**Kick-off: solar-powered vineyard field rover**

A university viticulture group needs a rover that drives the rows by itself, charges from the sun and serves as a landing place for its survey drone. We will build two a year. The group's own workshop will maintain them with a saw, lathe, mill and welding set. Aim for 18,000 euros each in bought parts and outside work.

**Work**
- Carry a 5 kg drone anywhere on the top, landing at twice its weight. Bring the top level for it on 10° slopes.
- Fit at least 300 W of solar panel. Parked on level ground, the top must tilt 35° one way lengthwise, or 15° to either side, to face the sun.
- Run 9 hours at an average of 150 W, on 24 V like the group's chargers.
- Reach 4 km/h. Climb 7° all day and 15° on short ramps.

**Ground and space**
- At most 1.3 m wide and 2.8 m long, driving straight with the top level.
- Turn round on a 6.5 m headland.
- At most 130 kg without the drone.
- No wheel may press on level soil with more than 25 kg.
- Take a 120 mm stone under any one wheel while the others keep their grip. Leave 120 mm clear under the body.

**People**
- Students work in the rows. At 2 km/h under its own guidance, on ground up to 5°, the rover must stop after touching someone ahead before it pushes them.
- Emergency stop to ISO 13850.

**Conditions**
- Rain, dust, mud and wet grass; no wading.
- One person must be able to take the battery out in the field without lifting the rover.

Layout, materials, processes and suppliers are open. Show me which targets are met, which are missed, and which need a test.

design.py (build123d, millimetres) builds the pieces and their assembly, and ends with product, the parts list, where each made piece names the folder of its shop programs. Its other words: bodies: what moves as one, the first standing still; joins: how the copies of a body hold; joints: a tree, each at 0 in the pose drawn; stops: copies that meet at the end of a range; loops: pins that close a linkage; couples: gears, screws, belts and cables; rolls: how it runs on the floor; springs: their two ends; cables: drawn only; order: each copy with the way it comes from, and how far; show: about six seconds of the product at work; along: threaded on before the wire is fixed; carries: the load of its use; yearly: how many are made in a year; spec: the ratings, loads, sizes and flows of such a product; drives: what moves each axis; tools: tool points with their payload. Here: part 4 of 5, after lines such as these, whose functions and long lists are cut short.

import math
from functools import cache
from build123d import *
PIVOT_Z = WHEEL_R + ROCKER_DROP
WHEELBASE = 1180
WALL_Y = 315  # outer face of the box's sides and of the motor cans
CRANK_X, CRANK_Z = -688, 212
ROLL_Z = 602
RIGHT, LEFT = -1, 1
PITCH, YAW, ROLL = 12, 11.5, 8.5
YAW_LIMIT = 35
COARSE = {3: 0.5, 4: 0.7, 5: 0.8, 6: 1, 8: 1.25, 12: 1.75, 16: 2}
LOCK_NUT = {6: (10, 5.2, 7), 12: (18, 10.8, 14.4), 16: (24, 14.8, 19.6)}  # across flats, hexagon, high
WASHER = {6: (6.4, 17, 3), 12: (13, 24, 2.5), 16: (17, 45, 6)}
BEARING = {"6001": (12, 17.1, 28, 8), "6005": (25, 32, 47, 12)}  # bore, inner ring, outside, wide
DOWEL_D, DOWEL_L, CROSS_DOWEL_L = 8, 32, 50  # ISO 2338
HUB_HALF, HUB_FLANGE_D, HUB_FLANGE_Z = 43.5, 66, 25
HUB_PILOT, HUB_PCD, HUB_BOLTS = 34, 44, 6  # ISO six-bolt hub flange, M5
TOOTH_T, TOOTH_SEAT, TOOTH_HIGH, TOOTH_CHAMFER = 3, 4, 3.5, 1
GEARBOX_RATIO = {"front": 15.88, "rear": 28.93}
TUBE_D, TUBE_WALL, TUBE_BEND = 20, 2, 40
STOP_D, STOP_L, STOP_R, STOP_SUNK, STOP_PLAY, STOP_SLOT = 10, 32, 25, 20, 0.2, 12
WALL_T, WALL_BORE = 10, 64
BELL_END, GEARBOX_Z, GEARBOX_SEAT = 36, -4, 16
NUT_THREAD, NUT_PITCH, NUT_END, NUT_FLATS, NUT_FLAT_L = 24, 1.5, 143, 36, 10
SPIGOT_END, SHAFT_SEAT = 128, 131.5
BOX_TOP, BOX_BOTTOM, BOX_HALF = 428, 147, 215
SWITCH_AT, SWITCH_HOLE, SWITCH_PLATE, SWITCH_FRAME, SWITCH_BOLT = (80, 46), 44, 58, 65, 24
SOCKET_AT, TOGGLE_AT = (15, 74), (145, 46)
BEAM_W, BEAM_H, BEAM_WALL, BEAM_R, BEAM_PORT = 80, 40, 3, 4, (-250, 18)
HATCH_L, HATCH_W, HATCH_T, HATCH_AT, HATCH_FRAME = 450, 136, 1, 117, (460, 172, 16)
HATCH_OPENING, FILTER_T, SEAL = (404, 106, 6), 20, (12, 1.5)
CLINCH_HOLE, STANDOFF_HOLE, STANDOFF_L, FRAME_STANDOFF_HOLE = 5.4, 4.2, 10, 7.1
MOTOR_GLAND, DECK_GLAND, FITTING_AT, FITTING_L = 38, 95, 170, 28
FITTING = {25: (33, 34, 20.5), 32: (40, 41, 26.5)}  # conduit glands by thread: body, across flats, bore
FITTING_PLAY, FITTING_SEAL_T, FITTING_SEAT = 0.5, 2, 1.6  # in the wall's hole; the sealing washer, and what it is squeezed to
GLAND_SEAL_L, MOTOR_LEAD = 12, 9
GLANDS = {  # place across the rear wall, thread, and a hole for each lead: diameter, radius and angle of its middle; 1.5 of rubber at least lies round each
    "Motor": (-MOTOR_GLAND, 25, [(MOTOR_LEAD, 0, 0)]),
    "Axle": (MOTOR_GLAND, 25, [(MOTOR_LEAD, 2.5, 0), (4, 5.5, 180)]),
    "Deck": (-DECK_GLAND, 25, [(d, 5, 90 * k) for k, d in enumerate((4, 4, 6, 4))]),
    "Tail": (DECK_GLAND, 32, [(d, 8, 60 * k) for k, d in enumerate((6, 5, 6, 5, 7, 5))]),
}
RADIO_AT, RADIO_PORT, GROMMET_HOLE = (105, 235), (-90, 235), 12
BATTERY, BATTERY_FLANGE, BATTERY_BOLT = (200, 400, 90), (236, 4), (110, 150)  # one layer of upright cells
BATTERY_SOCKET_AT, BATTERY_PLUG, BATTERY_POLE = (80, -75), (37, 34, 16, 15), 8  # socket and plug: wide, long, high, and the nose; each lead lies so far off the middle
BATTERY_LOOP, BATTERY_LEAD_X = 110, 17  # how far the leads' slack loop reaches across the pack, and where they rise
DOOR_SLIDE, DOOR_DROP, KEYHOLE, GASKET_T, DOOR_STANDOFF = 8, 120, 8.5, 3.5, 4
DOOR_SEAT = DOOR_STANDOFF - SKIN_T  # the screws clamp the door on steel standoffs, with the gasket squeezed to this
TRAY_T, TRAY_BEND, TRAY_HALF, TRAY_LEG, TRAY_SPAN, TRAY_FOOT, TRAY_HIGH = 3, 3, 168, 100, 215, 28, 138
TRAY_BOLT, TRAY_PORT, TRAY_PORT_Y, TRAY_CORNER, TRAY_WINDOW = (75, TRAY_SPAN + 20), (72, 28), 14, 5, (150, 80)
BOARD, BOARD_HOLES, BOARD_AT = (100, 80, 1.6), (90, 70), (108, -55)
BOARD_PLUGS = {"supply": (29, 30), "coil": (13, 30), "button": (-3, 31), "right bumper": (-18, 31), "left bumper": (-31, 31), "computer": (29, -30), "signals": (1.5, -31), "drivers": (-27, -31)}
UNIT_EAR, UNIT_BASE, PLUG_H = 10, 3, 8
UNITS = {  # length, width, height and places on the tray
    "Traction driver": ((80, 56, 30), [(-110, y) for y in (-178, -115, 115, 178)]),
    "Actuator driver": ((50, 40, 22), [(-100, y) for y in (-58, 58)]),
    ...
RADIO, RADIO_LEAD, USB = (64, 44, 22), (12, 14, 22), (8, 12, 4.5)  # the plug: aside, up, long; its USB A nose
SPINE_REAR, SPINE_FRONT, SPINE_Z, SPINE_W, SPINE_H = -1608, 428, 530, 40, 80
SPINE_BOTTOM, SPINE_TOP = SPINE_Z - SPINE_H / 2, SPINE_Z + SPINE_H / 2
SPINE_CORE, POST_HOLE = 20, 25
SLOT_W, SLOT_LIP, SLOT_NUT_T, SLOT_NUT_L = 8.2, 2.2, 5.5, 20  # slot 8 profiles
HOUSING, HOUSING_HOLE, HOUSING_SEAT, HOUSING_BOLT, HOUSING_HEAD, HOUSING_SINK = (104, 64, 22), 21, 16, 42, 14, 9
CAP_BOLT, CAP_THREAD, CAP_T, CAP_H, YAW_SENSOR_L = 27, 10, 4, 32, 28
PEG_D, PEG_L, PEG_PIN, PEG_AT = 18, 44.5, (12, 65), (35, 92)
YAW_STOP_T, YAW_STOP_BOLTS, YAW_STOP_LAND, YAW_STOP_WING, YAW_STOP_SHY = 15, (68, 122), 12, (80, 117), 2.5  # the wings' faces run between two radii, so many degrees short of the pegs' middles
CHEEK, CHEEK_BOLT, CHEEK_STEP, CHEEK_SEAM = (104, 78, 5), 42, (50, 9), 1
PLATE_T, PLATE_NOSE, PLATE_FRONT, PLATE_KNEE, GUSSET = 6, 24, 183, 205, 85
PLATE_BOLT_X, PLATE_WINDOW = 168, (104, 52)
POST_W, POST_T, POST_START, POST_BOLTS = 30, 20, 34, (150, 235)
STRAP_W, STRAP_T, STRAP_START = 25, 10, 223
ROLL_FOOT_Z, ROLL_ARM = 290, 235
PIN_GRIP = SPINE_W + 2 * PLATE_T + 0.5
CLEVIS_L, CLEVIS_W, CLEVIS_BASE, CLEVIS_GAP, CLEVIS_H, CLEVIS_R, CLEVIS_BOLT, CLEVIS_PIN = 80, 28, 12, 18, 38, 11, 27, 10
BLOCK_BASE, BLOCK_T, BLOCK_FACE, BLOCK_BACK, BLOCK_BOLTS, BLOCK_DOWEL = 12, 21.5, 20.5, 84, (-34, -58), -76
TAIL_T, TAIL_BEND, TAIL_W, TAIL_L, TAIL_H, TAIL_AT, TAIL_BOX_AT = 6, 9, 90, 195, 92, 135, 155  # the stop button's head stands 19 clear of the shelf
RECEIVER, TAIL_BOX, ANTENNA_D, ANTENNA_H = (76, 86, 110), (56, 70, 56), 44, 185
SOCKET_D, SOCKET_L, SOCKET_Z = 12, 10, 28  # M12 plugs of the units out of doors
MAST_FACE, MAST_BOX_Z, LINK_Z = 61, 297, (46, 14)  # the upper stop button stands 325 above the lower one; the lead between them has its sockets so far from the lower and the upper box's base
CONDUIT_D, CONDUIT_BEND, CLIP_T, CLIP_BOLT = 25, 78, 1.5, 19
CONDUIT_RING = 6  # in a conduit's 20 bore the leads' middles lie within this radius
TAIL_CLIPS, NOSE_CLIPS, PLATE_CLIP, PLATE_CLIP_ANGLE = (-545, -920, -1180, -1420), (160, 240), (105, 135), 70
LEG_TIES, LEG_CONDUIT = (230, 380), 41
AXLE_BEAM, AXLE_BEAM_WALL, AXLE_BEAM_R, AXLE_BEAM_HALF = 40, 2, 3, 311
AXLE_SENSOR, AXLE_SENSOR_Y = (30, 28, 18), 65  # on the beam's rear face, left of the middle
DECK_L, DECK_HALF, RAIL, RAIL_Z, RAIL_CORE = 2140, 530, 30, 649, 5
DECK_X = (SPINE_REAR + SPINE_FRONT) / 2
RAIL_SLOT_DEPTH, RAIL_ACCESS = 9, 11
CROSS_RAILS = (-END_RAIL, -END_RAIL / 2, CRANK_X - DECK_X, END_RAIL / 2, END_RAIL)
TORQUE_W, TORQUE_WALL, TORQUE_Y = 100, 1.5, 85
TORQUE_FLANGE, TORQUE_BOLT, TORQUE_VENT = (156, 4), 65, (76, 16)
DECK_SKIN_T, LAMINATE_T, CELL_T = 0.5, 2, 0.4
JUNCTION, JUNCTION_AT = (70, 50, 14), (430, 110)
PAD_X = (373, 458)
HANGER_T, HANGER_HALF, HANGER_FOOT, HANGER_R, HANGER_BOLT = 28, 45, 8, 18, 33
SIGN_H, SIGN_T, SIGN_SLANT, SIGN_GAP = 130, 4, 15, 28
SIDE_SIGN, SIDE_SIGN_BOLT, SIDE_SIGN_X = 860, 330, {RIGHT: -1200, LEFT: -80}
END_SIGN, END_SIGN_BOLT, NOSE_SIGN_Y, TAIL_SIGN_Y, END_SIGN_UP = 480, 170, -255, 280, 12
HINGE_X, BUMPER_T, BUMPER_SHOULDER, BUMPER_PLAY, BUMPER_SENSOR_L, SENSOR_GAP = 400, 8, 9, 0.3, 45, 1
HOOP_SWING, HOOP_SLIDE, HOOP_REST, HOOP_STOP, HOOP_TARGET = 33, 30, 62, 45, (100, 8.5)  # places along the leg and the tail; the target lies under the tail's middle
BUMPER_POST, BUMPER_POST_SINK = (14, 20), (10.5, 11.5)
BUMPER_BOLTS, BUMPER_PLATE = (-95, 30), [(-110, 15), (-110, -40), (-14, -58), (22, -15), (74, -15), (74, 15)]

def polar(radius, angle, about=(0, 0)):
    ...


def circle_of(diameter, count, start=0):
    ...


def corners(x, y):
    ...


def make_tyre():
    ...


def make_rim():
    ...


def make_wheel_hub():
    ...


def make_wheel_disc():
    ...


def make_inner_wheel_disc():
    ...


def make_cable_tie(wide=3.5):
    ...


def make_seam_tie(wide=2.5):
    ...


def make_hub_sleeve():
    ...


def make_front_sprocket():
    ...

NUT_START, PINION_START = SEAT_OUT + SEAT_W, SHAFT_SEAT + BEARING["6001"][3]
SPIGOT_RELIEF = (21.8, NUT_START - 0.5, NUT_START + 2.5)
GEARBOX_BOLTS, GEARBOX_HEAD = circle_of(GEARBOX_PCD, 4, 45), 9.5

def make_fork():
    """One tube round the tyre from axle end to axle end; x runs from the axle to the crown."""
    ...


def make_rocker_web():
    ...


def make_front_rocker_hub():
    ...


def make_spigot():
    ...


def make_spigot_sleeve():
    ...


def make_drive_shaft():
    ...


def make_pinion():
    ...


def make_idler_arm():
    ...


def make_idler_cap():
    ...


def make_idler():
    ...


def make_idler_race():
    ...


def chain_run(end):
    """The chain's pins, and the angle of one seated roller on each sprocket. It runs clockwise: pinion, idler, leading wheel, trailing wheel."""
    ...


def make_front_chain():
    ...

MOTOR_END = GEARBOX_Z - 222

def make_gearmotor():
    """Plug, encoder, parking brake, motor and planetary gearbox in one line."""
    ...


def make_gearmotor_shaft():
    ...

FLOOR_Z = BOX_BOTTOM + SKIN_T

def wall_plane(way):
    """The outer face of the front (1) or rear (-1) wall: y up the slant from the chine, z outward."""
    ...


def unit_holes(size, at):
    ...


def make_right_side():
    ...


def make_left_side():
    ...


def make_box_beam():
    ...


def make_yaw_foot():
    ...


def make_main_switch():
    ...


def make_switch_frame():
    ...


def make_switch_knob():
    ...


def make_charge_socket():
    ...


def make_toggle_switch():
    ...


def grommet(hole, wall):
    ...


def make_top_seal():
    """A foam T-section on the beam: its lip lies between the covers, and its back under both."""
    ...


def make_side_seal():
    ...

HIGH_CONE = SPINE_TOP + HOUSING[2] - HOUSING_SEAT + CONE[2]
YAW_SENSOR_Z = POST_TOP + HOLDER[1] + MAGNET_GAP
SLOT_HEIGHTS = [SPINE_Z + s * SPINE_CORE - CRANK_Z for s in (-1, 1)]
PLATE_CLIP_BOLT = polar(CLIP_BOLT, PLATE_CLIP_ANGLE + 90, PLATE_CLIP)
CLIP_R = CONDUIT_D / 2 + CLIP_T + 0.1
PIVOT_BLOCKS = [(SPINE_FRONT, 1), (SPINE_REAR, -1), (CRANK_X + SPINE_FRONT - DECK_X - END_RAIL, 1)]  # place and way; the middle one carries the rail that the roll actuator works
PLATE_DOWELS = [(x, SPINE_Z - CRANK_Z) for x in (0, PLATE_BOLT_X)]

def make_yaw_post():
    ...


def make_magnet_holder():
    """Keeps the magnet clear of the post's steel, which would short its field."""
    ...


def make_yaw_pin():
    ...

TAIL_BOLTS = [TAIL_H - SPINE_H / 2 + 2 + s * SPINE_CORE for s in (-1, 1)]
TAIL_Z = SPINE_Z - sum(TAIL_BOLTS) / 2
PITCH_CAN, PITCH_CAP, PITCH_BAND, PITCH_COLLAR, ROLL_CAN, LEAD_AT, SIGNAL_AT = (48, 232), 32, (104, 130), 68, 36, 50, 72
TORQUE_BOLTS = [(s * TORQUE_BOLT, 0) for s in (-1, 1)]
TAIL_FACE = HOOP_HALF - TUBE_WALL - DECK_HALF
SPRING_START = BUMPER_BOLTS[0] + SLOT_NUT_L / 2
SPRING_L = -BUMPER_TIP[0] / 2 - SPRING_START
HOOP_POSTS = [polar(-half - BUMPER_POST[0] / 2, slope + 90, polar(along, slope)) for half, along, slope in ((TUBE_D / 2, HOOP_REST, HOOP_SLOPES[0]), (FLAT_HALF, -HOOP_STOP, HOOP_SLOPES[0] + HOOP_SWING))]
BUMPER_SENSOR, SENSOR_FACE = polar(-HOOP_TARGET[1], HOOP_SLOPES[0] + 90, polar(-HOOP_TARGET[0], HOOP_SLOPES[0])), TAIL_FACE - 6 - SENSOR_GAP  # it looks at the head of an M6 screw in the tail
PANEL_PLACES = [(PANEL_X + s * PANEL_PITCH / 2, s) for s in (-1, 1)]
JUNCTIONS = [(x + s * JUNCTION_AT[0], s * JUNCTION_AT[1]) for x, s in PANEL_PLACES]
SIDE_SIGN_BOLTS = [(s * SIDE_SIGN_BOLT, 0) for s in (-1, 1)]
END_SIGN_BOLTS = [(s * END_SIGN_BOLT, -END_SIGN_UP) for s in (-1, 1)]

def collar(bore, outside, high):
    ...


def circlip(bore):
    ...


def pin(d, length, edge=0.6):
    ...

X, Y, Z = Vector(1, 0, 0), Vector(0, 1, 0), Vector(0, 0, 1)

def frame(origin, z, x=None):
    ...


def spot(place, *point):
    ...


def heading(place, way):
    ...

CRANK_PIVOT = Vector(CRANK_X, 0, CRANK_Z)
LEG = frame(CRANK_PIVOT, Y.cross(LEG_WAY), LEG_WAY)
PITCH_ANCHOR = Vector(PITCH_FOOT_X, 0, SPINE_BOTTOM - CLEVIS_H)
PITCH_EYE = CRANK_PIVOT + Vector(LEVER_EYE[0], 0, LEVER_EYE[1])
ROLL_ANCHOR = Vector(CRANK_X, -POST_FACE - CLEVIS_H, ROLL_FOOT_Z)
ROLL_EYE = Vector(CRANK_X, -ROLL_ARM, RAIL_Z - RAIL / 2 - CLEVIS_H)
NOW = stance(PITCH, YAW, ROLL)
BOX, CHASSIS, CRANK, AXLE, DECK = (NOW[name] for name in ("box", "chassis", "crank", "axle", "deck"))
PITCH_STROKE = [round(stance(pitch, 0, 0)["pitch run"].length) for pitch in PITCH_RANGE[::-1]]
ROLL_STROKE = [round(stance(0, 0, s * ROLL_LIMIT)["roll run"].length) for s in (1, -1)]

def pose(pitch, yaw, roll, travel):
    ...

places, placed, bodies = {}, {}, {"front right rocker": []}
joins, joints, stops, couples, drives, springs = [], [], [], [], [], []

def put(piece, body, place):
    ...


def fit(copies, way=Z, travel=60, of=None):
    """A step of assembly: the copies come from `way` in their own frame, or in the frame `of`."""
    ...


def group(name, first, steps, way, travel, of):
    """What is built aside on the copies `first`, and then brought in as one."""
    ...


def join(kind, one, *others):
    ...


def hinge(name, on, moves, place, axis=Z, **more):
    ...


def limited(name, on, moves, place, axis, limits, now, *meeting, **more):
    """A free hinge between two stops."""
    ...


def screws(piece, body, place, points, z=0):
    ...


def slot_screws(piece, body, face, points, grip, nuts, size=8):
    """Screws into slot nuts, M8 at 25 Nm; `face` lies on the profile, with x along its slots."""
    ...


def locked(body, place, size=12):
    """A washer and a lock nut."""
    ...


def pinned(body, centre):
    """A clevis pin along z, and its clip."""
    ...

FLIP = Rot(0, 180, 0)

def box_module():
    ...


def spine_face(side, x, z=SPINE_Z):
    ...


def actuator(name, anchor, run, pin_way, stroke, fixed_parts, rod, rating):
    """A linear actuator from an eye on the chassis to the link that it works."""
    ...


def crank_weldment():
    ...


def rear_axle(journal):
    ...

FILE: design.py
def chassis_module(pegs):
    spine, nuts, steps = put("Spine", "chassis", CHASSIS * Pos(0, 0, SPINE_Z)), [], []
    top, under = CHASSIS * Pos(0, 0, SPINE_TOP), CHASSIS * frame((0, 0, SPINE_BOTTOM), -Z, X)
    for face in (under, top):
        housing, seat = put("Yaw housing", "chassis", face), face * Pos(0, 0, HOUSING[2] - HOUSING_SEAT)
        cup = put("Taper cup", "chassis", seat)
        join("press", housing, cup)
        steps += [fit(housing), fit(slot_screws("Cap screw M8x25", "chassis", face, [(-HOUSING_BOLT, 0), (HOUSING_BOLT, 0)], HOUSING[2] - HOUSING_SINK, nuts)),
                  fit([cup, put("Taper cone", "box", seat)])]
    for side in (RIGHT, LEFT):
        face = spine_face(side, 0)
        steps += [fit([put(piece, "chassis", face) for piece in ("Yaw cheek", "Upper yaw cheek")]),
                  fit(slot_screws("Button screw M8x16", "chassis", face, corners(CHEEK_BOLT, SPINE_CORE), CHEEK[2], nuts))]
    yaw_stop = put("Yaw stop", "chassis", under)
    steps += [fit(yaw_stop), fit(slot_screws("Cap screw M8x25", "chassis", under, [(x, 0) for x in YAW_STOP_BOLTS], YAW_STOP_T, nuts))]
    for x, way in PIVOT_BLOCKS:
        end = top * Pos(x, 0, 0) * Rot(0, 0, 90 - 90 * way)
        block, bush = put("Pivot block", "chassis", end), put("Bush", "chassis", end * frame((BLOCK_FACE, 0, ROLL_Z - SPINE_TOP), X))
        dowel = put("Dowel", "chassis", end * Pos(BLOCK_DOWEL, 0, BLOCK_BASE - DOWEL_L))
        join("press", block, bush, dowel)
        steps += [*group(block, [block], [fit(bush), fit(dowel)], Z, 60, end), fit(slot_screws("Cap screw M8x20", "chassis", end, [(x, 0) for x in BLOCK_BOLTS], BLOCK_BASE, nuts))]

    ears = [(-CLEVIS_BOLT, 0), (CLEVIS_BOLT, 0)]
    anchor, dowel = put("Clevis", "chassis", CHASSIS * frame(PITCH_ANCHOR, Y, X)), put("Dowel", "chassis", under * Pos(PITCH_ANCHOR.X, 0, CLEVIS_BASE - DOWEL_L))
    join("press", anchor, dowel)
    steps += [*group("pitch foot", [anchor], [fit(dowel, -Z)], Z, 60, under), fit(slot_screws("Sunk screw M8x20", "chassis", under * Pos(PITCH_ANCHOR.X, 0, 0), ears, CLEVIS_BASE, nuts))]
    pitch_parts = actuator("pitch", PITCH_ANCHOR, NOW["pitch run"], Y, PITCH_STROKE, [("Pitch actuator", 0), ("Pitch actuator cap", 0), ("Pitch actuator collar", PITCH_CAN[1])], "Pitch actuator rod",
                           {"rated": 3000, "peak": 4000, "speed": 20, "brake": True})
    steps += [fit(pitch_parts, -Z, 80, CHASSIS), *pinned("chassis", placed[anchor])]
    first, crank_steps, journal = crank_weldment()
    steps += [*group("crank", first, crank_steps, -Z, 80, CHASSIS), *pinned("crank", CRANK * frame(PITCH_EYE, Y, X))]
    dowels = [put("Cross dowel", "chassis", CHASSIS * frame(CRANK_PIVOT + (x, -CROSS_DOWEL_L / 2, z), Y)) for x, z in PLATE_DOWELS]
    join("press", spine, *dowels)
    plates = {side: put("Crank plate", "chassis", CHASSIS * frame((CRANK_X, side * SPINE_W / 2 + PLATE_T * (side == LEFT), CRANK_Z), -Y, X)) for side in (RIGHT, LEFT)}
    pivot = CHASSIS * frame(CRANK_PIVOT - Y * (SPINE_W / 2 + PLATE_T), Y, X)
    steps += [fit(dowels), *(fit(plate, -Z * side) for side, plate in plates.items()), fit(put("Pivot pin", "chassis", pivot), -Z, 90)]  # the pin goes in before the plates are tightened
    for side in (RIGHT, LEFT):
        face = spine_face(side, CRANK_X, CRANK_Z)
        front = face * Pos(-side * PLATE_BOLT_X, 0, 0)
        steps += [fit(put("Crank strap", "chassis", front * Pos(0, 0, PLATE_T))),
                  fit(slot_screws("Cap screw M8x25", "chassis", front, [(0, z) for z in SLOT_HEIGHTS], PLATE_T + STRAP_T, nuts)),
                  fit(screws("Cap screw M5x16", "chassis", front, [(0, POST_BOLTS[-1])], PLATE_T + STRAP_T)),
                  fit(put("Crank post", "chassis", face * Pos(0, 0, PLATE_T))),
                  fit(slot_screws("Cap screw M8x35", "chassis", face, [(0, z) for z in SLOT_HEIGHTS], PLATE_T + POST_T, nuts)),
                  fit(screws("Cap screw M5x25", "chassis", face, [(0, z) for z in POST_BOLTS], PLATE_T + POST_T))]
        clip = face * Pos(-side * PLATE_CLIP_BOLT[0], PLATE_CLIP_BOLT[1], PLATE_T) * Rot(0, 0, 180 - side * PLATE_CLIP_ANGLE)
        steps += [fit(put("Conduit clip", "chassis", clip)), fit(put("Button screw M4x8", "chassis", clip * Pos(0, 0, 2 * CLIP_T)))]
    for face, spots in ((top, TAIL_CLIPS), (top * Rot(0, 0, 180), [-x for x in NOSE_CLIPS])):
        points = [(x, 0) for x in spots]
        steps += [fit(screws("Conduit clip", "chassis", face, points)), fit(slot_screws("Button screw M4x12", "chassis", face, points, 2 * CLIP_T, nuts, 4))]
    steps += locked("chassis", pivot * Pos(0, 0, PIN_GRIP))
    foot = CHASSIS * frame(ROLL_ANCHOR, -X, -Z)
    steps += [fit(put("Clevis", "chassis", foot), Y), fit(screws("Sunk screw M8x25", "chassis", foot * Rot(-90, 0, 0), ears, CLEVIS_BASE - CLEVIS_H))]
    roll_parts = actuator("roll", ROLL_ANCHOR, NOW["roll run"], -X, ROLL_STROKE, [("Roll actuator", 0)], "Roll actuator rod", {"rated": 750, "peak": 1000, "speed": 15, "brake": True})
    steps += [fit(roll_parts, -Y, 60, CHASSIS), *pinned("chassis", foot)]

    cap, shelf = put("Spine cap", "chassis", CHASSIS * frame((SPINE_FRONT, 0, SPINE_Z), X, Y)), CHASSIS * Pos(SPINE_REAR, 0, TAIL_Z)
    join("press", spine, cap)
    steps += [fit(cap), fit(put("Tail bracket", "chassis", shelf), -X), fit([put("Cap screw M8x20", "chassis", shelf * frame((-TAIL_T, 0, z), -X)) for z in TAIL_BOLTS])]

    steps = group("chassis", [spine], [fit(nuts, X, SPINE_FRONT - SPINE_REAR + 30, CHASSIS), *steps], Z, 180, CHASSIS)
    on_housing = top * Pos(0, 0, HOUSING[2])
    steps += [fit(put("Shaft nut", "box", BOX * Pos(0, 0, HIGH_CONE))), fit(put("Yaw cap", "chassis", on_housing)),
              fit(screws("Button screw M4x12", "chassis", on_housing, [(-CAP_BOLT, 0), (CAP_BOLT, 0)], CAP_T)),
              fit(put("Yaw sensor", "chassis", CHASSIS * Pos(0, 0, YAW_SENSOR_Z))), fit(put("Sensor nut", "chassis", on_housing * Pos(0, 0, CAP_H)))]
    limited("yaw", "box", "chassis", BOX * Pos(0, 0, SPINE_Z), Z, (-YAW_LIMIT, YAW_LIMIT), YAW, *((yaw_stop, peg) for peg in pegs), after={name: value for name, value in pose(0, YAW, 0, 0).items() if value})
    hinge("crank", "chassis", "crank", CHASSIS * Pos(CRANK_PIVOT), Y)
    return steps + rear_axle(journal)

def tail_units():
    shelf, steps = CHASSIS * Pos(SPINE_REAR, 0, TAIL_Z), []
    above, below = shelf * Pos(-TAIL_AT, 0, TAIL_T), shelf * Pos(-TAIL_BOX_AT, 0, 0) * Rot(180, 0, 0)
    on_mast = shelf * frame((-TAIL_BOX_AT, -MAST_FACE, MAST_BOX_Z), -Y, X)
    for piece, size, face in (("Receiver", RECEIVER, above), ("Tail box", TAIL_BOX, below), ("Button box", TAIL_BOX, on_mast)):
        steps += [fit(put(piece, "chassis", face)), fit(screws("Button screw M4x8", "chassis", face, unit_holes(size, (0, 0)), UNIT_BASE))]
    return steps + [fit(put("Stop button", "chassis", face * frame((-TAIL_BOX[0] / 2, 0, SOCKET_Z), -X))) for face in (below, on_mast)]


def leg_ties():
    ties = [put(f"{end} leg tie", "crank", CRANK * LEG * Pos(along, 0, 0)) for end, along in zip(("Front", "Rear"), LEG_TIES)]
    for tie in ties:
        join("tie", tie, "Leg tube-1", "Leg tube-2")
    return [{"put": ties, "in_place": "tied"}]


def deck_module():
    level, rails_x = DECK * Pos(DECK_X, 0, RAIL_Z), [DECK_X + x for x in CROSS_RAILS]
    cross = [put("Cross rail", "deck", level * Pos(x, 0, 0) * Rot(0, 0, 90)) for x in CROSS_RAILS]
    sides = {side: put("Side rail", "deck", level * Rot(0, 0, 90 - 90 * side) * Pos(0, DECK_HALF - RAIL / 2, 0)) for side in (RIGHT, LEFT)}
    cross_nuts, side_nuts, fittings, pins, trim = [], [], [], [], []

    def underside(x, y=0):
        return DECK * frame((x, y, RAIL_Z - RAIL / 2), -Z, Y)

    def board(piece, face, bolts, nuts):
        return [fit(screws("Board spacer", "deck", face, bolts)), fit(put(piece, "deck", face * Pos(0, 0, SIGN_GAP))),
                fit(slot_screws("Sunk screw M4x40", "deck", face, bolts, SIGN_GAP + SIGN_T, nuts, 4))]

    tubes = []
    for bay, (kind, start, end) in enumerate(zip(("End", "Short", "Long", "End"), rails_x, rails_x[1:])):
        y = TORQUE_Y * (LEFT if start < CRANK_X else RIGHT)
        faces = [DECK * frame((x + way * RAIL / 2, y, RAIL_Z), X * way, Y) for x, way in ((start, 1), (end, -1))]
        tube, flanges = put(f"{kind} torque tube", "deck", faces[0] * Pos(0, 0, TORQUE_FLANGE[1])), [put("Torque flange", "deck", face) for face in faces]
        join("weld", tube, *flanges)  # TIG in a jig, ground flush above and below
        tubes.append(tube)
        fittings += group(f"torque tube {bay + 1}", [tube], [fit(flange, -Z) for flange in flanges], Z, 60, DECK)
        fittings += [fit(slot_screws("Button screw M8x12", "deck", face, TORQUE_BOLTS, TORQUE_FLANGE[1], cross_nuts)) for face in faces]
    for x, (_, way) in zip((rails_x[-1], rails_x[0], CRANK_X), PIVOT_BLOCKS):
        hanger = DECK * frame((x, 0, ROLL_Z), X * way, Y * way)
        fittings += [fit(put("Deck hanger", "deck", hanger), -Y), fit(slot_screws("Cap screw M8x16", "deck", underside(x), [(-HANGER_BOLT, 0), (HANGER_BOLT, 0)], HANGER_FOOT, cross_nuts))]
        head = hanger * Pos(0, 0, HANGER_T / 2) * FLIP
        pins += [fit(put("Pivot pin", "deck", head), -Z, 80), *locked("deck", head * Pos(0, 0, PIN_GRIP))]
    for way, x, y in ((1, rails_x[-1], NOSE_SIGN_Y), (-1, rails_x[0], TAIL_SIGN_Y)):
        trim += board("End board", DECK * frame((x + way * RAIL / 2, y, RAIL_Z + END_SIGN_UP), X * way, Y * way), END_SIGN_BOLTS, cross_nuts)
    eye = DECK * frame(ROLL_EYE, -X, Y)
    fittings += [fit(put("Clevis", "deck", eye), Y), fit(slot_screws("Sunk screw M8x20", "deck", underside(CRANK_X, -ROLL_ARM), [(-CLEVIS_BOLT, 0), (CLEVIS_BOLT, 0)], CLEVIS_BASE, cross_nuts))]
    pins += pinned("deck", eye)

    hoop, plates, targets, bolts, boards, coils, front_nuts = put("Bumper hoop", "bumper", DECK * Pos(HINGE_X, 0, RAIL_Z)), [], [], [], [], [], []
    for side in (RIGHT, LEFT):
        face, hand = DECK * frame((HINGE_X, side * DECK_HALF, RAIL_Z), Y * side, -X * side), -side
        plate = put("Bumper plate" if side == RIGHT else "Left bumper plate", "deck", DECK * frame((HINGE_X, side * DECK_HALF + BUMPER_T * (side == LEFT), RAIL_Z), -Y, X))
        spots, on_tail = [(hand * x, y) for x, y in HOOP_POSTS], face * Pos(0, 0, TAIL_FACE + 2 * TUBE_WALL)
        posts, at_sensor = screws("Bumper post", "deck", face, spots, BUMPER_T), face * Pos(hand * BUMPER_SENSOR[0], BUMPER_SENSOR[1], 0) * FLIP
        bush = put("Bumper bush", "bumper", face * Pos(0, 0, TAIL_FACE) * FLIP)
        coils.append(put("Bumper spring", "deck", face * frame((hand * SPRING_START, 0, -RAIL_SLOT_DEPTH / 2), X * hand)))
        springs.append({"copy": coils[-1], "from": ["deck", list(placed[coils[-1]].position)], "to": ["bumper", list(spot(placed[coils[-1]], 0, 0, SPRING_L))]})
        plates += [*group(f"{plate} with its pin", [plate], [fit(bush)], Z, 60, face),
                   *(fit(slot_screws("Sunk screw M8x16", "deck", face, [(hand * x, 0)], BUMPER_T, nuts)) for x, nuts in zip(BUMPER_BOLTS, (side_nuts, front_nuts))),
                   fit(put("Bumper sensor", "deck", at_sensor * Pos(0, 0, -SENSOR_FACE))), fit(put("Sensor nut", "deck", at_sensor)),
                   fit(posts), fit(screws("Cap screw M6x16", "deck", face, spots, BUMPER_T + BUMPER_POST[1] - BUMPER_POST_SINK[1]))]
        targets += [fit(put("Cap screw M6x8", "bumper", at_sensor * Pos(0, 0, -TAIL_FACE)))]
        bolts += [fit(put("Washer M6", "bumper", on_tail)), fit(put("Button screw M6x16", "bumper", on_tail * Pos(0, 0, WASHER[6][2])))]
        boards += board("Side board", DECK * frame((SIDE_SIGN_X[side], side * DECK_HALF, RAIL_Z), Y * side, -X * side), SIDE_SIGN_BOLTS, side_nuts)
    joints.append({"name": "bumper", "type": "turn-slide", "on": "deck", "moves": "bumper", "at": list(placed[hoop].position), "axis": list(heading(DECK, -X)), "about": list(heading(DECK, -Y)),
                   "range": {"slide": [0, HOOP_SLIDE], "turn": [0, HOOP_SWING]}})  # slid back, its legs also sink a few degrees on their posts
    stops.extend({"joint": "bumper.turn", "at": at, "between": [hoop, post]} for at, post in zip((0, HOOP_SWING), posts))
    stops.extend({"joint": "bumper.slide", "at": at, "between": [bush, plate]} for at in (0, HOOP_SLIDE))

    steps = [fit(cross, Y, 60, DECK), fit(cross_nuts, Y, 2 * DECK_HALF, DECK), fit(sides[LEFT], Y),
             fit(side_nuts, X, DECK_L + 30, DECK), fit(coils, X, 200, DECK), fit(front_nuts, X, 100, DECK)]
    for side in (RIGHT, LEFT):
        steps += [fit([put("Cap screw M6x35", "deck", DECK * frame((x, side * (DECK_HALF - RAIL_SLOT_DEPTH), RAIL_Z), Y * side)) for x in rails_x])]
        for way in (-1, 1):
            cap = put("Rail cap", "deck", placed[sides[side]] * frame((way * DECK_L / 2, 0, 0), X * way, Y))
            join("press", sides[side], cap)
            steps += [fit(cap)]
    steps = group("deck frame", [sides[RIGHT]], steps + fittings, Z, 120, CHASSIS) + pins

    on_rails = DECK * Pos(0, 0, RAIL_Z + RAIL / 2)
    deck_skin = put("Deck skin", "deck", on_rails * Pos(DECK_X, 0, 0))
    join("glue", deck_skin, *sides.values(), *cross, *tubes)  # acrylic foam tape, 1 thick and not drawn
    steps += [fit(deck_skin)]
    for x, s in PANEL_PLACES:
        place = on_rails * Pos(x, 0, DECK_SKIN_T) * Rot(0, 0, 90 - 90 * s)
        laminate, cells = put("Solar laminate", "deck", place), put("Solar cells", "deck", place * Pos(0, 0, LAMINATE_T))
        join("glue", laminate, deck_skin, cells)  # the same tape below, encapsulant above
        steps += [fit([laminate, cells])]
    for x, z, under in zip(PAD_X, (DECK_SKIN_T + LAMINATE_T + CELL_T, DECK_SKIN_T), (cells, deck_skin)):
        pad = put("Pad", "deck", on_rails * Pos(x, 0, z))
        join("glue", under, pad)
        steps += [fit(pad)]
    hinge("deck roll", "chassis", "deck", CHASSIS * Pos(DECK_X, 0, ROLL_Z), X)
    return steps + plates + group("bumper", [hoop], targets, Z, 100, DECK) + bolts + trim + boards


# Screws without a lock nut, and the spigot nuts, get medium threadlocker.
box_steps, front_rocker_steps, yaw_pegs = box_module()
order = box_steps + front_rocker_steps + chassis_module(yaw_pegs) + deck_module() + tail_units() + leg_ties()
loops = [{"between": ["pitch rod", "crank"], "at": list(spot(CRANK, PITCH_EYE)), "axis": list(heading(CRANK, Y))},
         {"between": ["roll rod", "deck"], "at": list(spot(DECK, ROLL_EYE)), "axis": list(heading(DECK, X))}]


def from_the_ground(listed):
    """The joints in the order of their tree."""
    reached, ordered = {next(iter(bodies))}, []
    while len(ordered) < len(listed):
        ordered += [joint for joint in listed if joint["on"] in reached and joint["moves"] not in reached]
        reached |= {joint["moves"] for joint in ordered}
    return ordered


# ================================================================ wiring
FRAMES = {"box": BOX, "chassis": CHASSIS, "crank": CRANK * LEG, "rear axle": AXLE, "deck": DECK, "pitch case": placed["Pitch actuator-1"], "roll case": placed["Roll actuator-1"]}
LEAD_BEND = 3.5  # in diameters
RED, BLACK, GREY = "#b02820 plastic", "black rubber", "#8f9192 plastic"
TRAY_Z, FITTING_END = FLOOR_Z + TRAY_HIGH, FITTING_SEAT + FITTING_L


def way(body, *points, radius=None):
    """Corners of a cable's way, in a body's own frame."""
    return [(body, spot(FRAMES[body], *point), radius) for point in points]


def lead(d, finish, corners):
    """A cable from end to end, with an arc at each corner."""
    runs = [(b[1] - a[1]).normalized() for a, b in zip(corners, corners[1:])]
    through = [[corners[0][0], list(corners[0][1]), list(runs[0])]]
    for (body, corner, radius), come, go in zip(corners[1:], runs, runs[1:]):
        back = (radius or LEAD_BEND * d) * math.tan(math.radians(come.get_angle(go)) / 2)
        if back > 0.1:
            arc = Edge.make_tangent_arc(corner - come * back, come, corner + go * back)
            through += [[body, list(arc @ t), list(arc % t)] for t in (0, 0.5, 1)]
    return {"d": d, "finish": finish, "through": through + [[corners[-1][0], list(corners[-1][1]), list(runs[-1])]]}


def plug(piece, along, copy=0):
    """A terminal in the box: so far along a unit's socket."""
    if piece == "Stop board":
        return (BOARD_AT[0] + BOARD_PLUGS[along][0], BOARD_AT[1] + BOARD_PLUGS[along][1], TRAY_Z + STANDOFF_L - TRAY_T + BOARD[2])
    size, spots = UNITS[piece]
    return (spots[copy][0] + along, spots[copy][1], TRAY_Z + size[2] + PLUG_H)


def rise(terminal, z, *via):
    return way("box", terminal, *((x, y, z) for x, y in (terminal[:2], *via)))


def hop(start, end, z, *via):
    return rise(start, z, *via) + rise(end, z)[::-1]


def gland(name, out, across=0, up=0):
    return tuple(wall_plane(-1).from_local_coords((across - GLANDS[name][0], FITTING_AT + up, out)))


def motor_conduit(name, side):
    """In a loop that leaves room to steer, up beside the spine, down the crank plate, under the crank's pivot and along its leg."""
    on_plate = side * (SPINE_W / 2 + PLATE_T + CLIP_R)
    high, low = (polar(along, PLATE_CLIP_ANGLE, (CRANK_X + PLATE_CLIP[0], CRANK_Z + PLATE_CLIP[1])) for along in (45, -200))
    return (way("box", gland(name, FITTING_END), gland(name, 228), radius=CONDUIT_BEND)
            + way("chassis", (-264, side * 60, 550), (-495, side * 68, 535), (high[0], on_plate, high[1]), (low[0], on_plate, low[1]), radius=CONDUIT_BEND)
            + way("crank", (120, -side * LEG_CONDUIT, -12), (190, -side * LEG_CONDUIT, 0), (400, -side * LEG_CONDUIT, 0), radius=CONDUIT_BEND))


CONDUIT_Z, PAST_BLOCK = SPINE_TOP + CLIP_R, SPINE_W / 2 + CONDUIT_D / 2 + 4
CONDUITS = {
    "Motor": motor_conduit("Motor", RIGHT),
    "Axle": motor_conduit("Axle", LEFT),
    "Deck": way("box", gland("Deck", FITTING_END), gland("Deck", 290), radius=CONDUIT_BEND)
    + way("chassis", (-208, -92, CONDUIT_Z), (-70, -48, CONDUIT_Z), (65, -48, CONDUIT_Z), (130, -CLIP_BOLT, CONDUIT_Z), (265, -CLIP_BOLT, CONDUIT_Z), radius=CONDUIT_BEND),
    "Tail": way("box", gland("Tail", FITTING_END), gland("Tail", 135), radius=CONDUIT_BEND)
    + way("chassis", (-330, 110, CONDUIT_Z), *((x, y, CONDUIT_Z) for x, y in ((-500, CLIP_BOLT), (-570, CLIP_BOLT), (-640, PAST_BLOCK), (-825, PAST_BLOCK), (-895, CLIP_BOLT), (-1445, CLIP_BOLT))), radius=CONDUIT_BEND),
}


def abreast(corners, start):
    """A way from `start` that keeps its distance from these corners."""
    runs = [(b[1] - a[1]).normalized() for a, b in zip(corners, corners[1:])]
    shifted, aside = [], start - corners[0][1]
    for (body, corner, radius), come, go in zip(corners[1:], runs, runs[1:]):
        mitre = aside - come * (aside.dot(come + go) / come.dot(come + go))
        shifted.append((body, corner + mitre, radius - aside.dot((go - come * go.dot(come)).normalized())))
        aside = mitre - go * mitre.dot(go)
    return shifted + [(corners[-1][0], corners[-1][1] + aside, None)]


def leaving(name, hole, inside, beyond, outside, corner=None):
    """A lead from the box through its own hole of a gland and along the conduit, to so far beyond the conduit's end, or beyond one of its corners, where it leaves by the slit."""
    d, radius, angle = GLANDS[name][2][hole]
    spread, packed = polar(radius, angle), polar(min(radius, CONDUIT_RING), angle)
    inside = inside + way("box", (-150, GLANDS[name][0] - spread[0], spot(BOX.inverse(), inside[-1][1]).Z), gland(name, -26, *spread), gland(name, FITTING_SEAT + GLAND_SEAL_L + 2, *spread), gland(name, FITTING_END, *packed))
    *along, (body, end, _) = abreast(CONDUITS[name][:corner], inside[-1][1])
    return lead(d, BLACK, inside + along + [(body, end + (end - along[-1][1]).normalized() * beyond, None)] + outside)


SWITCH_BACK, TOGGLE_BACK, SOCKET_BACK = ((x, depth - WALL_Y, PIVOT_Z + z) for (x, z), depth in ((SWITCH_AT, 50), (TOGGLE_AT, 28), (SOCKET_AT, 22)))
MOTOR_PLUG = WALL_Y + MOTOR_END
DRIVERS = [("Traction driver", 0), ("Traction driver", 1), ("Actuator driver", 0), ("Actuator driver", 1), ("Traction driver", 2), ("Traction driver", 3)]
DRIVER_PINS = {"Traction driver": (-26, -8, 4, 26), "Actuator driver": (-15, -7, -1, 8, 16)}  # power, bus in, bus out, motor, encoder


def driver(k, pin):
    piece, copy = DRIVERS[k]
    return plug(piece, DRIVER_PINS[piece][pin], copy)


def from_wall(back, dx, dz, clear):
    """From a terminal on the back of a fitting in the box's right side."""
    return way("box", *((back[0] + dx, back[1] + y, back[2] + dz) for y in (0, clear)))


def from_battery(pole, terminal, z):
    """From the battery's plug in a loop on the pack, long enough to draw the plug to the hatch, and up through the tray's port."""
    (x, y), level, up = BATTERY_SOCKET_AT, BOX_BOTTOM - DOOR_SEAT + BATTERY[2] + BATTERY_PLUG[2] / 2, pole * BATTERY_LEAD_X
    x, turn = x - pole * (BATTERY_POLE - 1), BATTERY_LOOP - pole * BATTERY_POLE
    return way("box", (x, y + BATTERY_PLUG[1], level), (x, turn, level), (up, turn, level), (up, TRAY_PORT_Y, level), (up, TRAY_PORT_Y, z)) + rise(terminal, z)[::-1]


def power_wiring():
    high = SWITCH_BACK[2]
    return [
        lead(8, RED, from_battery(1, plug("Fuse holder", -26), 350)),
        lead(8, RED, rise(plug("Fuse holder", 26), high) + from_wall(SWITCH_BACK, 10, 0, 40)[::-1]),
        lead(8, RED, from_wall(SWITCH_BACK, -10, 0, 40) + rise(plug("Contactor", -13), high)[::-1]),
        lead(8, RED, hop(plug("Contactor", 1), plug("Power block", 8), 371, (40, 42), (-45, 42))),
        lead(8, BLACK, from_battery(-1, plug("Power block", 18), 356)),
        *(lead(7, BLACK, hop(plug("Power block", 8.5 * n - 44), driver(k, 0), z)) for n, (k, z) in enumerate(((0, 362), (5, 362), (1, 353), (4, 353), (2, 351), (3, 351)))),
        lead(5, RED, hop(plug("Solar regulator", -24), plug("Fuse holder", -15), 358)),
        lead(5, BLACK, hop(plug("Solar regulator", -15), plug("Power block", 27), 362, (60, 30), (-45, 30))),
        lead(5, RED, from_wall(SOCKET_BACK, 0, 3, BEAM_PORT[0] - SOCKET_BACK[1]) + rise(plug("Fuse holder", 4), SOCKET_BACK[2] + 3, (90, BEAM_PORT[0]))[::-1]),
        lead(5, BLACK, rise(plug("Power block", 35), 343, (-40, -26), (80, -26)) + way("box", *((80, y, SOCKET_BACK[2] - 3) for y in (-26, BEAM_PORT[0])))
             + from_wall(SOCKET_BACK, 0, -3, BEAM_PORT[0] - SOCKET_BACK[1])[::-1]),
        lead(5, RED, hop(plug("Contactor", -6), plug("Fuse holder", -5), 360)),
        lead(3, RED, rise(plug("Fuse holder", 14), TOGGLE_BACK[2] + 8, (TOGGLE_BACK[0], -200)) + from_wall(TOGGLE_BACK, 0, 2, 47)[::-1]),
        lead(3, RED, from_wall(TOGGLE_BACK, 0, -2, 70) + rise(plug("Stop board", "supply"), TOGGLE_BACK[2] - 2)[::-1]),
        lead(3, BLACK, hop(plug("Stop board", "supply"), plug("Power block", 43), 336, (60, -18), (-35, -18))),
        lead(5, BLACK, hop(plug("Stop board", "computer"), plug("Computer", 30), 350)),
        lead(4, BLACK, hop(plug("Stop board", "coil"), plug("Contactor", 14), 357)),
    ]


def motor_wiring():
    cables = [lead(CONDUIT_D, GREY, corners) for corners in CONDUITS.values()]
    for side, name, front, rear in ((RIGHT, "Motor", 1, 0), (LEFT, "Axle", 4, 5)):
        cables += [lead(MOTOR_LEAD, BLACK, rise(driver(front, 3), 385, (-62, side * 50)) + way("box", *((0, side * along, PIVOT_Z) for along in (50, MOTOR_PLUG)))),
                   leaving(name, 0, rise(driver(rear, 3), 398, (-95, side * MOTOR_GLAND)), 28, way("rear axle", *((-WHEELBASE, side * along, PIVOT_Z) for along in (LEG_CONDUIT + 6, MOTOR_PLUG))))]
    return cables + [
        *(leaving("Tail", hole, rise(driver(3, pin), z), beyond, way("chassis", (x, 75, CONDUIT_Z)) + way("pitch case", *((out, 0, at) for out in (75, PITCH_CAN[0] / 2 + SOCKET_L))))
          for hole, pin, z, beyond, x, at in ((4, 3, 372, 45, -1510, LEAD_AT), (3, 4, 364, 23, -1488, SIGNAL_AT))),
        leaving("Tail", 0, rise(driver(2, 3), 382, (-110, DECK_GLAND)), 0, way("chassis", (-822, -50, CONDUIT_Z)) + way("roll case", *((x, 0, LEAD_AT) for x in (80, ROLL_CAN / 2 + SOCKET_L))), corner=-2),
    ]


def signal_wiring():
    sensor_x, sensor_y, sensor_z = HINGE_X + BUMPER_SENSOR[0], DECK_HALF + SENSOR_FACE - BUMPER_SENSOR_L, RAIL_Z + BUMPER_SENSOR[1]
    (rear_x, rear_y), (front_x, front_y) = ((x, y - math.copysign(JUNCTION[1] / 2, y)) for x, y in JUNCTIONS)
    tail_x, receiver_x, under, over = SPINE_REAR - TAIL_BOX_AT, SPINE_REAR - TAIL_AT, TAIL_Z - SOCKET_Z, TAIL_Z + TAIL_T + SOCKET_Z
    radio_y, radio_z, box_y, sensor_top = RADIO_AT[1] + RADIO_LEAD[0], BOX_TOP + RADIO_LEAD[1], TAIL_BOX[1] / 2 + SOCKET_L, YAW_SENSOR_Z + YAW_SENSOR_L
    junction_z, axle_socket = RAIL_Z + RAIL / 2 - JUNCTION[2] / 2, AXLE_SENSOR[1] / 2 + SOCKET_L
    to_axle = [spot(AXLE.inverse() * placed["Axle sensor-1"], 0, up, z) for up, z in ((axle_socket + 18, -AXLE_BEAM - 15), (axle_socket + 18, AXLE_SENSOR[2] / 2), (axle_socket, AXLE_SENSOR[2] / 2))]

    def to_tail(x, y):
        return way("chassis", (-1500, y + 15, CONDUIT_Z), (-1580, y, under), (tail_x + x, y, under), (tail_x + x, -box_y, under))

    return [
        lead(6, GREY, hop(plug("Computer", 18), plug("Stop board", "signals"), 356)),
        lead(5, GREY, hop(plug("Stop board", "drivers"), driver(0, 1), 368, (60, -196), (-70, -205))),
        *(lead(5, GREY, hop(driver(k, 2), driver(k + 1, 1), 344)) for k in range(len(DRIVERS) - 1)),
        lead(4, GREY, hop(plug("Computer", -32), plug("Autopilot", 15), 346)),
        lead(4, BLACK, rise(plug("Computer", -22), 378, (60, -140), (-52, -140), RADIO_PORT)
             + way("box", (*RADIO_PORT, radio_z + 4), (-20, radio_y, radio_z), (RADIO_AT[0] - RADIO[0] / 2 - RADIO_LEAD[2], radio_y, radio_z))),
        leaving("Deck", 3, rise(plug("Computer", -10), 374, (50, -104), (-110, -DECK_GLAND)), -5, way("chassis", (45, 0, sensor_top + 15), (0, 0, sensor_top + 15), (0, 0, sensor_top)), corner=-2),
        leaving("Axle", 1, rise(plug("Computer", 11), 378, (52, -60), (52, 60), (-110, 60)), 20, way("rear axle", *to_axle)),
        leaving("Tail", 1, rise(plug("Computer", 4), 374, (55, 100), (-110, DECK_GLAND)), 30, to_tail(SOCKET_D, -78)),
        leaving("Tail", 5, rise(plug("Stop board", "button"), 380, (62, 108), (-110, DECK_GLAND)), 22, to_tail(-SOCKET_D, -88)),
        lead(4, BLACK, way("chassis", (tail_x, box_y, under), (tail_x, 72, under), (receiver_x, 72, over), (receiver_x, RECEIVER[1] / 2 + SOCKET_L, over))),
        lead(4, BLACK, way("chassis", (tail_x, -box_y, TAIL_Z - LINK_Z[0]), *((tail_x, -MAST_FACE - LINK_Z[1], TAIL_Z + z) for z in (-LINK_Z[0], MAST_BOX_Z - box_y)))),
        *(leaving("Deck", hole, rise(plug("Stop board", f"{name} bumper"), 380, (40, y), (-110, -DECK_GLAND)), 25,
                  way("deck", (sensor_x + 8, side * 75, sensor_z), (sensor_x, side * 160, sensor_z), (sensor_x, side * sensor_y, sensor_z)))
          for hole, side, name, y in ((0, RIGHT, "right", -62), (1, LEFT, "left", -94))),
        leaving("Deck", 2, rise(plug("Solar regulator", 10), 369, (52, -70), (-110, -DECK_GLAND)), 30, way("deck", (front_x, 10, junction_z), (front_x, front_y, junction_z))),
        leaving("Tail", 2, rise(plug("Solar regulator", 28), 369, (60, 118), (-110, DECK_GLAND)), 25, way("deck", (rear_x, -10, junction_z), (rear_x, rear_y, junction_z))),
    ]


def show(*goals):
    start, moves = (PITCH, YAW, ROLL, 0), []
    for *goal, seconds in goals:
        count = math.ceil(abs(goal[0] - start[0]) / 1.5) or 1
        moves += [{"move": pose(*(a + (b - a) * (k + 1) / count for a, b in zip(start, goal))), "seconds": round(seconds / count, 3), "steady": count > 1} for k in range(count)]
        start = goal
    return moves


# ================================================================ what is made, and what is bought
ALUMINIUM, SHEET, PROFILE, STAINLESS, TURNED, S355 = "aluminium 6061-T6", "aluminium 5052-H32", "aluminium 6063-T6", "stainless steel 304", "stainless steel 303", "structural steel S355"


def thread(male, d, start, end, pitch=None, at=(0, 0)):
    return {"male": male, "d": d, "pitch": pitch or COARSE[d], "from": [*at, start], "to": [*at, end]}


def made(material, finish, *names, **more):
    return {name: {"folder": name.lower().replace(" ", "_"), "material": material, "finish": finish, **more} for name in names}


def bought(name, finish, material, grams, **more):
    return {"bought": name, "finish": finish, "material": material, "grams": grams, **more}


WHEEL = "16 inch off-road bicycle wheel 50-305, laced, with six-bolt hub, tube and knobbly tyre"
PANEL_NAME = "flexible solar panel 180 W 20 V, 36 cells"
PITCH_UNIT = "in-line ball screw linear actuator 24 V 100 W 3000 N, holding 6400 N, stroke 400, with brake, Hall encoder, limit switches, and power and signal sockets"
ROLL_UNIT = "lead screw linear actuator 24 V 30 W 750 N, stroke 150, self-locking, with potentiometer and limit switches"
IDLER_UNIT = "chain idler sprocket 10 teeth 1/2 x 1/8 on a sealed ball bearing"
TAPER = "sealed tapered roller bearing 32004 20x42x15"
ISOLATOR = "rotary main switch 63 A 48 V DC"
SCREW_STANDARD = {"Cap": "ISO4762", "Button": "ISO7380", "Sunk": "ISO10642"}

pieces = {
    **made("ASA", "#5c6872 plastic", "Wheel disc", "Inner wheel disc"),
    **made(STAINLESS, "stainless steel", "Fork", "Rocker web", "Front rocker hub", "Rear rocker hub", "Front sprocket", "Axle beam", "Roll housing", "Roll stop", "Motor can", "Can end"),
    **made("steel C45", "blackened steel", "Rear sprocket"),
    **made("steel C45", "zinc steel", "Pinion", "End washer", "Clevis pin"),
    **made("alloy steel 42CrMo4", "zinc steel", "Yaw post", "Drive shaft"),  # bought quenched and tempered
    **made("aluminium 7075-T6", "aluminium", "Spigot", threads=[thread(True, NUT_THREAD, SPIGOT_RELIEF[2], SPIGOT_END, NUT_PITCH)]),
    **made(TURNED, "stainless steel", "Spigot nut", threads=[thread(False, NUT_THREAD, NUT_START, SHAFT_SEAT, NUT_PITCH)]),
    **made(TURNED, "stainless steel", "Wheel axle", "Pivot pin", "Bumper bush", "Bumper post"),
    **made(STAINLESS, "stainless steel", "Bumper spring"),
    **made(ALUMINIUM, "aluminium", "Hub sleeve", "Axle spacer", "Spigot sleeve", "Idler arm", "Idler cap", "Yaw foot", "Yaw housing", "Yaw cap", "Yaw cheek", "Crank plate", "Crank post",
           "Crank strap", "Clevis", "Pivot block", "Deck hanger", "Board spacer", "Bumper plate", "Bumper hoop", "Upper yaw cheek", "Yaw bar", "Yaw stop", "Magnet holder", "Left bumper plate", "Torque flange"),
    **made(SHEET, "polished aluminium", "Right side", "Left side", "Tub", "Front cover", "Rear cover", "Hatch frame"),
    **made(SHEET, "aluminium", "Hatch", "Battery door", "Tray", "Tail bracket"),
    **made(SHEET, "white paint", "Deck skin"),
    **made(PROFILE, "aluminium", "Box beam", "Spine", "Side rail", "Cross rail", "End torque tube", "Short torque tube", "Long torque tube"),
    **made(S355, "zinc steel", "Crank cheek", "Crank hub", "Leg tube", "Leg stay", "Leg web", "Roll journal"),
    **made("acetal (POM)", "white plastic", "Yaw peg"),
    **made("ASA", "white plastic", "Side board", "End board"),
    **made("foam", "black rubber", "Door gasket"),  # closed-cell EPDM
    **made("FR4", "green", "Stop board"),
    "Tyre": bought(WHEEL, "black rubber", "rubber", 650),
    "Laced rim": bought(WHEEL, "aluminium", "aluminium", 390),
    "Wheel hub": bought(WHEEL, "black paint", "aluminium", 170, threads=[thread(False, 5, HUB_HALF - TOOTH_T, HUB_HALF - TOOTH_T - 12, at=at) for at in circle_of(HUB_PCD, HUB_BOLTS)]),
    "Cable tie": bought("cable tie 3.5 x 140", "black plastic", "PA6", 0.5, flexible=True),
    "Seam tie": bought("cable tie 2.5 x 100", "black plastic", "PA6", 0.2, flexible=True),
    **{f"{end} leg tie": bought("cable tie 4.8 x 300", "black plastic", "PA6", 1.5, flexible=True) for end in ("Front", "Rear")},
    "Conduit clip": bought("P-clip for 25 mm conduit", "#9a9c9c plastic", "PA6", 3),
    "Idler": bought(IDLER_UNIT, "zinc steel", "steel", 35),
    "Idler race": bought(IDLER_UNIT, "steel", "steel", 7),
    **{f"{end.title()} chain": bought(f"roller chain 1/2 x 1/8, {len(chain_run(end)[0])} links with a cranked joining link", "#55504a paint", "steel", round(3.6 * len(chain_run(end)[0]))) for end in GEARBOX_RATIO},
    **{f"{end.title()} gearmotor{part}": bought(f"geared DC motor 24 V 120 W, {ratio}:1, with parking brake and encoder", finish, "steel", grams, **more)
       for end, ratio in GEARBOX_RATIO.items()
       for part, finish, grams, more in (("", "#303236 paint", 2850, {"threads": [thread(False, 5, GEARBOX_Z, GEARBOX_Z - 12, at=at) for at in GEARBOX_BOLTS]}), (" shaft", "steel", 60, {}))},
    "Hub circlip": bought("internal circlip DIN 472 47x1.75", "blackened steel", "spring steel", 6, flexible=True),
    "Nut circlip": bought("internal circlip DIN 472 28x1.2", "stainless steel", "stainless spring steel 301", 2, flexible=True),
    "Stop pin": bought("hardened dowel pin ISO 8734 C1 10x32", "stainless steel", "stainless steel 420", 19),
    "Yaw pin": bought("hardened dowel pin ISO 8735 C1 12x65, tapped M6", "stainless steel", "stainless steel 420", 54, threads=[thread(False, 6, PEG_PIN[1], PEG_PIN[1] - 12)]),
    "Key": bought("parallel key DIN 6885 A 4x4x22", "steel", "steel C45", 3),
    "Star knob": bought("star knob screw M8x16, 32 across", "black plastic", "PA6-GF30", 22, threads=[thread(True, 8, 0, -16)]),
    "Pitch actuator": bought(PITCH_UNIT, "aluminium", "aluminium", 2420),
    "Pitch actuator cap": bought(PITCH_UNIT, "black paint", "aluminium", 80),
    "Pitch actuator collar": bought(PITCH_UNIT, "black plastic", "PA6-GF30", 60),
    "Pitch actuator rod": bought(PITCH_UNIT, "stainless steel", "stainless steel", 600),
    "Roll actuator": bought(ROLL_UNIT, "#8c8f92 paint", "aluminium", 900),
    "Roll actuator rod": bought(ROLL_UNIT, "stainless steel", "stainless steel", 200),
    "Solar laminate": bought(PANEL_NAME, "white plastic", "PET", 1950),
    "Solar cells": bought(PANEL_NAME, "#868e9c paint", "silicon", 400),
    "Pad": bought("self-adhesive rubber pad 22 x 3", "black rubber", "rubber", 1.5),
    "Battery": bought("lithium battery 24 V 56 Ah 128 A with protection board, thermistor, 100 A fuse and touch-safe socket, in a flanged case", "#20344f paint", "aluminium", 11000),
    "Battery plug": bought("keyed two-pole battery plug 120 A for 16 mm2 leads", "#b02820 plastic", "PC", 45),
    "Traction driver": bought("motor driver 24 V 20 A with CAN, encoder input, quick-stop and forward-limit inputs, and brake output", "#2a2c30 paint", "aluminium", 170),
    "Actuator driver": bought("motor driver 24 V 10 A with CAN, position input, quick-stop input and brake output", "#2a2c30 paint", "aluminium", 70),
    "Power block": bought("two-pole distribution block 125 A with a blade fuse for each of its six outputs, and three more minus terminals", "#8c8f92 plastic", "PA6", 190),
    "Computer": bought("fanless computer 24 V 15 W with CAN, USB, 5 V digital lines and a 5 V output", "#44484e paint", "aluminium", 350),
    "Solar regulator": bought("MPPT solar charge regulator 75 V 15 A", "#1e5aa8 plastic", "ABS", 450),
    "Contactor": bought("contactor 100 A with 24 V coil", "black plastic", "PBT-GF30", 250),
    "Fuse holder": bought("four-way fuse holder with fuses of 60 A, 20 A, 20 A and 5 A", "black plastic", "PBT-GF30", 100),
    "Autopilot": bought("autopilot 5 V with gyroscopes, compass and barometer", "#d8772a plastic", "ABS", 50),
    "Radio": bought("radio modem 5 V with two aerials", "#3a2c2e plastic", "ABS", 60),
    "Radio plug": bought("USB A plug of the radio's lead", "#2458b8 plastic", "PVC", 6),
    "Receiver": bought("satellite receiver 5 V with dome antenna", "white plastic", "ASA", 350),
    "Button box": bought("push-button box with M12 socket", "#e8c020 plastic", "ABS", 100, threads=[{"male": False, "d": 22, "pitch": 1, "from": [-TAIL_BOX[0] / 2, 0, SOCKET_Z], "to": [20 - TAIL_BOX[0] / 2, 0, SOCKET_Z]}]),
    "Tail box": bought("inertial unit 5 V in a push-button box", "#e8c020 plastic", "ABS", 140, threads=[{"male": False, "d": 22, "pitch": 1, "from": [-TAIL_BOX[0] / 2, 0, SOCKET_Z], "to": [20 - TAIL_BOX[0] / 2, 0, SOCKET_Z]}]),
    "Axle sensor": bought("sealed inertial tilt sensor 5 V with M12 socket", "#44484e paint", "aluminium", 45),
    "Stop button": bought("emergency stop button 22 mm, latching, two normally closed contacts, 24 V 3 A", "#c0281e plastic", "PA6", 40, threads=[thread(True, 22, 0, -15, 1)]),
    "Main switch": bought(ISOLATOR, "#e8c020 plastic", "PA6", 135),
    "Switch frame": bought(ISOLATOR, "black plastic", "PA6", 5),
    "Switch knob": bought(ISOLATOR, "#c0281e plastic", "PA6", 20),
    "Charge socket": bought("charging socket M20 30 V 15 A with cap", "#2458b8 plastic", "PA6", 25, threads=[thread(True, 20, 0, -WALL_T, 1.5)]),
    "Toggle switch": bought("sealed toggle switch M12 24 V 5 A", "black plastic", "PA6", 20, threads=[thread(True, 12, 0, -WALL_T, 1)]),
    "Yaw sensor": bought("magnetic absolute angle sensor M12 5 V", "black plastic", "brass", 15, threads=[thread(True, 12, 0, 20, 1)]),
    "Bumper sensor": bought("inductive proximity sensor M12 24 V, 2 mm on all metals, three wires, PNP, closed while it sees its target", "nickel", "brass", 25, threads=[thread(True, 12, 0, 37, 1)]),
    **{name: bought(f"conduit gland M{d} for 25 mm conduit", "#9a9c9c plastic", "PA6", grams, threads=[thread(True, d, 0, -10, 1.5)]) for name, d, grams in (("Conduit fitting", 25, 18), ("Tail fitting", 32, 27))},
    **{name: bought(f"sealing washer for M{d} glands {d}x{FITTING[d][0]}x{FITTING_SEAL_T}", "black rubber", "rubber EPDM", 1) for name, d in (("Fitting seal", 25), ("Tail fitting seal", 32))},
    **{name: bought(f"gland lock nut M{d}x1.5", "#9a9c9c plastic", "PA6", grams, threads=[thread(False, d, 0, 5, 1.5)]) for name, d, grams in (("Fitting nut", 25, 4), ("Tail fitting nut", 32, 5))},
    **{f"{name} gland seal": bought(f"slit sealing insert for M{size} glands, for leads of {', '.join(str(d) for d, _, _ in leads)} mm", "black rubber", "rubber EPDM", 4) for name, (_, size, leads) in GLANDS.items()},
    "Grommet": bought("grommet 12 x 1.5", "black rubber", "rubber", 1),
    "Beam grommet": bought("grommet 18 x 3", "black rubber", "rubber", 2),
    "Seam seal": bought("EPDM T-section seal 12 x 2.7, cut to length", "black rubber", "rubber EPDM", 14),
    "Top seal": bought("EPDM foam T-section seal 12 x 3.5, cut to length", "black rubber", "foam", 2),
    "Side seal": bought("self-adhesive EPDM foam strip 3 x 3, cut to length", "black rubber", "foam", 2),
    "V-ring": bought("V-ring VA-120", "black rubber", "rubber NBR", 18),
    "Filter mat": bought(f"filter mat {FILTER_T} mm, cut to size", "#8c8f92 plastic", "foam", 22),
    "Spine cap": bought("end cap for 40 x 80 profile", "black plastic", "PA6", 15),
    "Rail cap": bought("end cap for 30 x 30 profile", "#d0d0cc plastic", "PA6", 3),
    "Taper cup": bought(TAPER, "steel", "bearing steel", 35),
    "Taper cone": bought(TAPER, "steel", "bearing steel", 65),
    "Shaft nut": bought("self-locking shaft nut GUK M20x1", "zinc steel", "steel", 28, threads=[thread(False, 20, 0, 9, 1)]),

    "Bush": bought("sintered bronze flanged bush 20x24x20", "bronze", "sintered bronze", 22),
    "Short bush": bought("sintered bronze flanged bush 20x24x16", "bronze", "sintered bronze", 18),
    "Axle bush": bought("sintered bronze flanged bush 25x30x20", "bronze", "sintered bronze", 34),
    **{f"Slot nut M{d}": bought(f"slot nut M{d} for slot 8, with a spring ball that keeps it where it is set", "zinc steel", "steel", 10, threads=[thread(False, d, 0, -SLOT_NUT_T)]) for d in (4, 8)},
    **{f"{part} ring {size}": {"bought": f"BEARING {size}"} for size in BEARING for part in ("Inner", "Outer")},
    **{f"Lock nut M{d}": {"bought": f"ISO7040 M{d}", "finish": "stainless steel"} for d in LOCK_NUT},
    "Washer M12": {"bought": "ISO7089 M12", "finish": "stainless steel"},
    "Washer M6": bought("thick washer DIN 7349 6.4x17x3", "stainless steel", "stainless steel", 5),
    "Washer M16": bought("hardened washer DIN 6340 17x45x6", "blackened steel", "steel", 64),
    **{name: {"bought": f"{SCREW_STANDARD[name.split()[0]]} {name.split()[-1]}", "finish": "stainless steel"} for name in places if " screw " in name},
    "Sensor nut": {"bought": "ISO4035 M12x1"},
    "E-clip": {"bought": "DIN6799 8"},
    "Clinch nut": {"bought": "CLINCH M4"},
    "Standoff": {"bought": f"STANDOFF M3x{STANDOFF_L}"},
    "Frame standoff": {"bought": f"STANDOFF M4x{HATCH_FRAME[2]}"},
    "Door standoff": {"bought": f"STANDOFF M4x{DOOR_STANDOFF}"},
    "Dowel": {"bought": f"ISO2338 {DOWEL_D}x{DOWEL_L}", "finish": "stainless steel"},
    "Cross dowel": {"bought": f"ISO2338 {DOWEL_D}x{CROSS_DOWEL_L}", "finish": "stainless steel"},
    "Magnet": {"bought": "MAGNET 6x3"},
}


def copies(name, shape):
    return [place * shape for place in places[name]]


if __name__ == "__main__":
    assembly = Compound(children=[
        *copies("Right side", make_right_side()),  # Right side
        *copies("Left side", make_left_side()),  # Left side
        *copies("Box beam", make_box_beam()),  # Box beam
        *copies("Yaw foot", make_yaw_foot()),  # Yaw foot
        *copies("Yaw post", make_yaw_post()),  # Yaw post
        *copies("Magnet holder", make_magnet_holder()),  # Magnet holder
        *copies("Beam grommet", grommet(BEAM_PORT[1], BEAM_WALL)),  # Beam grommet
        *copies("Yaw pin", make_yaw_pin()),  # Yaw pin
        *copies("Side seal", make_side_seal()),  # Side seal
        *copies("Top seal", make_top_seal()),  # Top seal
        *copies("Washer M16", collar(*WASHER[16])),  # Washer M16
        *copies("Main switch", make_main_switch()),  # Main switch
        *copies("Switch frame", make_switch_frame()),  # Switch frame
        *copies("Switch knob", make_switch_knob()),  # Switch knob
        *copies("Charge socket", make_charge_socket()),  # Charge socket
        *copies("Toggle switch", make_toggle_switch()),  # Toggle switch
        *copies("Spigot", make_spigot()),  # Spigot
        *copies("Front gearmotor", make_gearmotor()),  # Front gearmotor
        *copies("Front gearmotor shaft", make_gearmotor_shaft()),  # Front gearmotor shaft
        *copies("Drive shaft", make_drive_shaft()),  # Drive shaft
        *copies("Stop pin", pin(STOP_D, STOP_L)),  # Stop pin
        *copies("Front rocker hub", make_front_rocker_hub()),  # Front rocker hub
        *copies("Rocker web", make_rocker_web()),  # Rocker web
        *copies("Fork", make_fork()),  # Fork
        *copies("Hub circlip", circlip(47)),  # Hub circlip
        *copies("Spigot sleeve", make_spigot_sleeve()),  # Spigot sleeve
        *copies("Idler arm", make_idler_arm()),  # Idler arm
        *copies("Idler cap", make_idler_cap()),  # Idler cap
        *copies("Idler", make_idler()),  # Idler
        *copies("Idler race", make_idler_race()),  # Idler race
        *copies("Pinion", make_pinion()),  # Pinion
        *copies("Front chain", make_front_chain()),  # Front chain
        *copies("Wheel hub", make_wheel_hub()),  # Wheel hub
        *copies("Laced rim", make_rim()),  # Laced rim
        *copies("Tyre", make_tyre()),  # Tyre
        *copies("Wheel disc", make_wheel_disc()),  # Wheel disc
        *copies("Inner wheel disc", make_inner_wheel_disc()),  # Inner wheel disc
        *copies("Cable tie", make_cable_tie()),  # Cable tie
        *copies("Seam tie", make_seam_tie()),  # Seam tie
        *copies("Front sprocket", make_front_sprocket()),  # Front sprocket
        *copies("Hub sleeve", make_hub_sleeve()),  # Hub sleeve
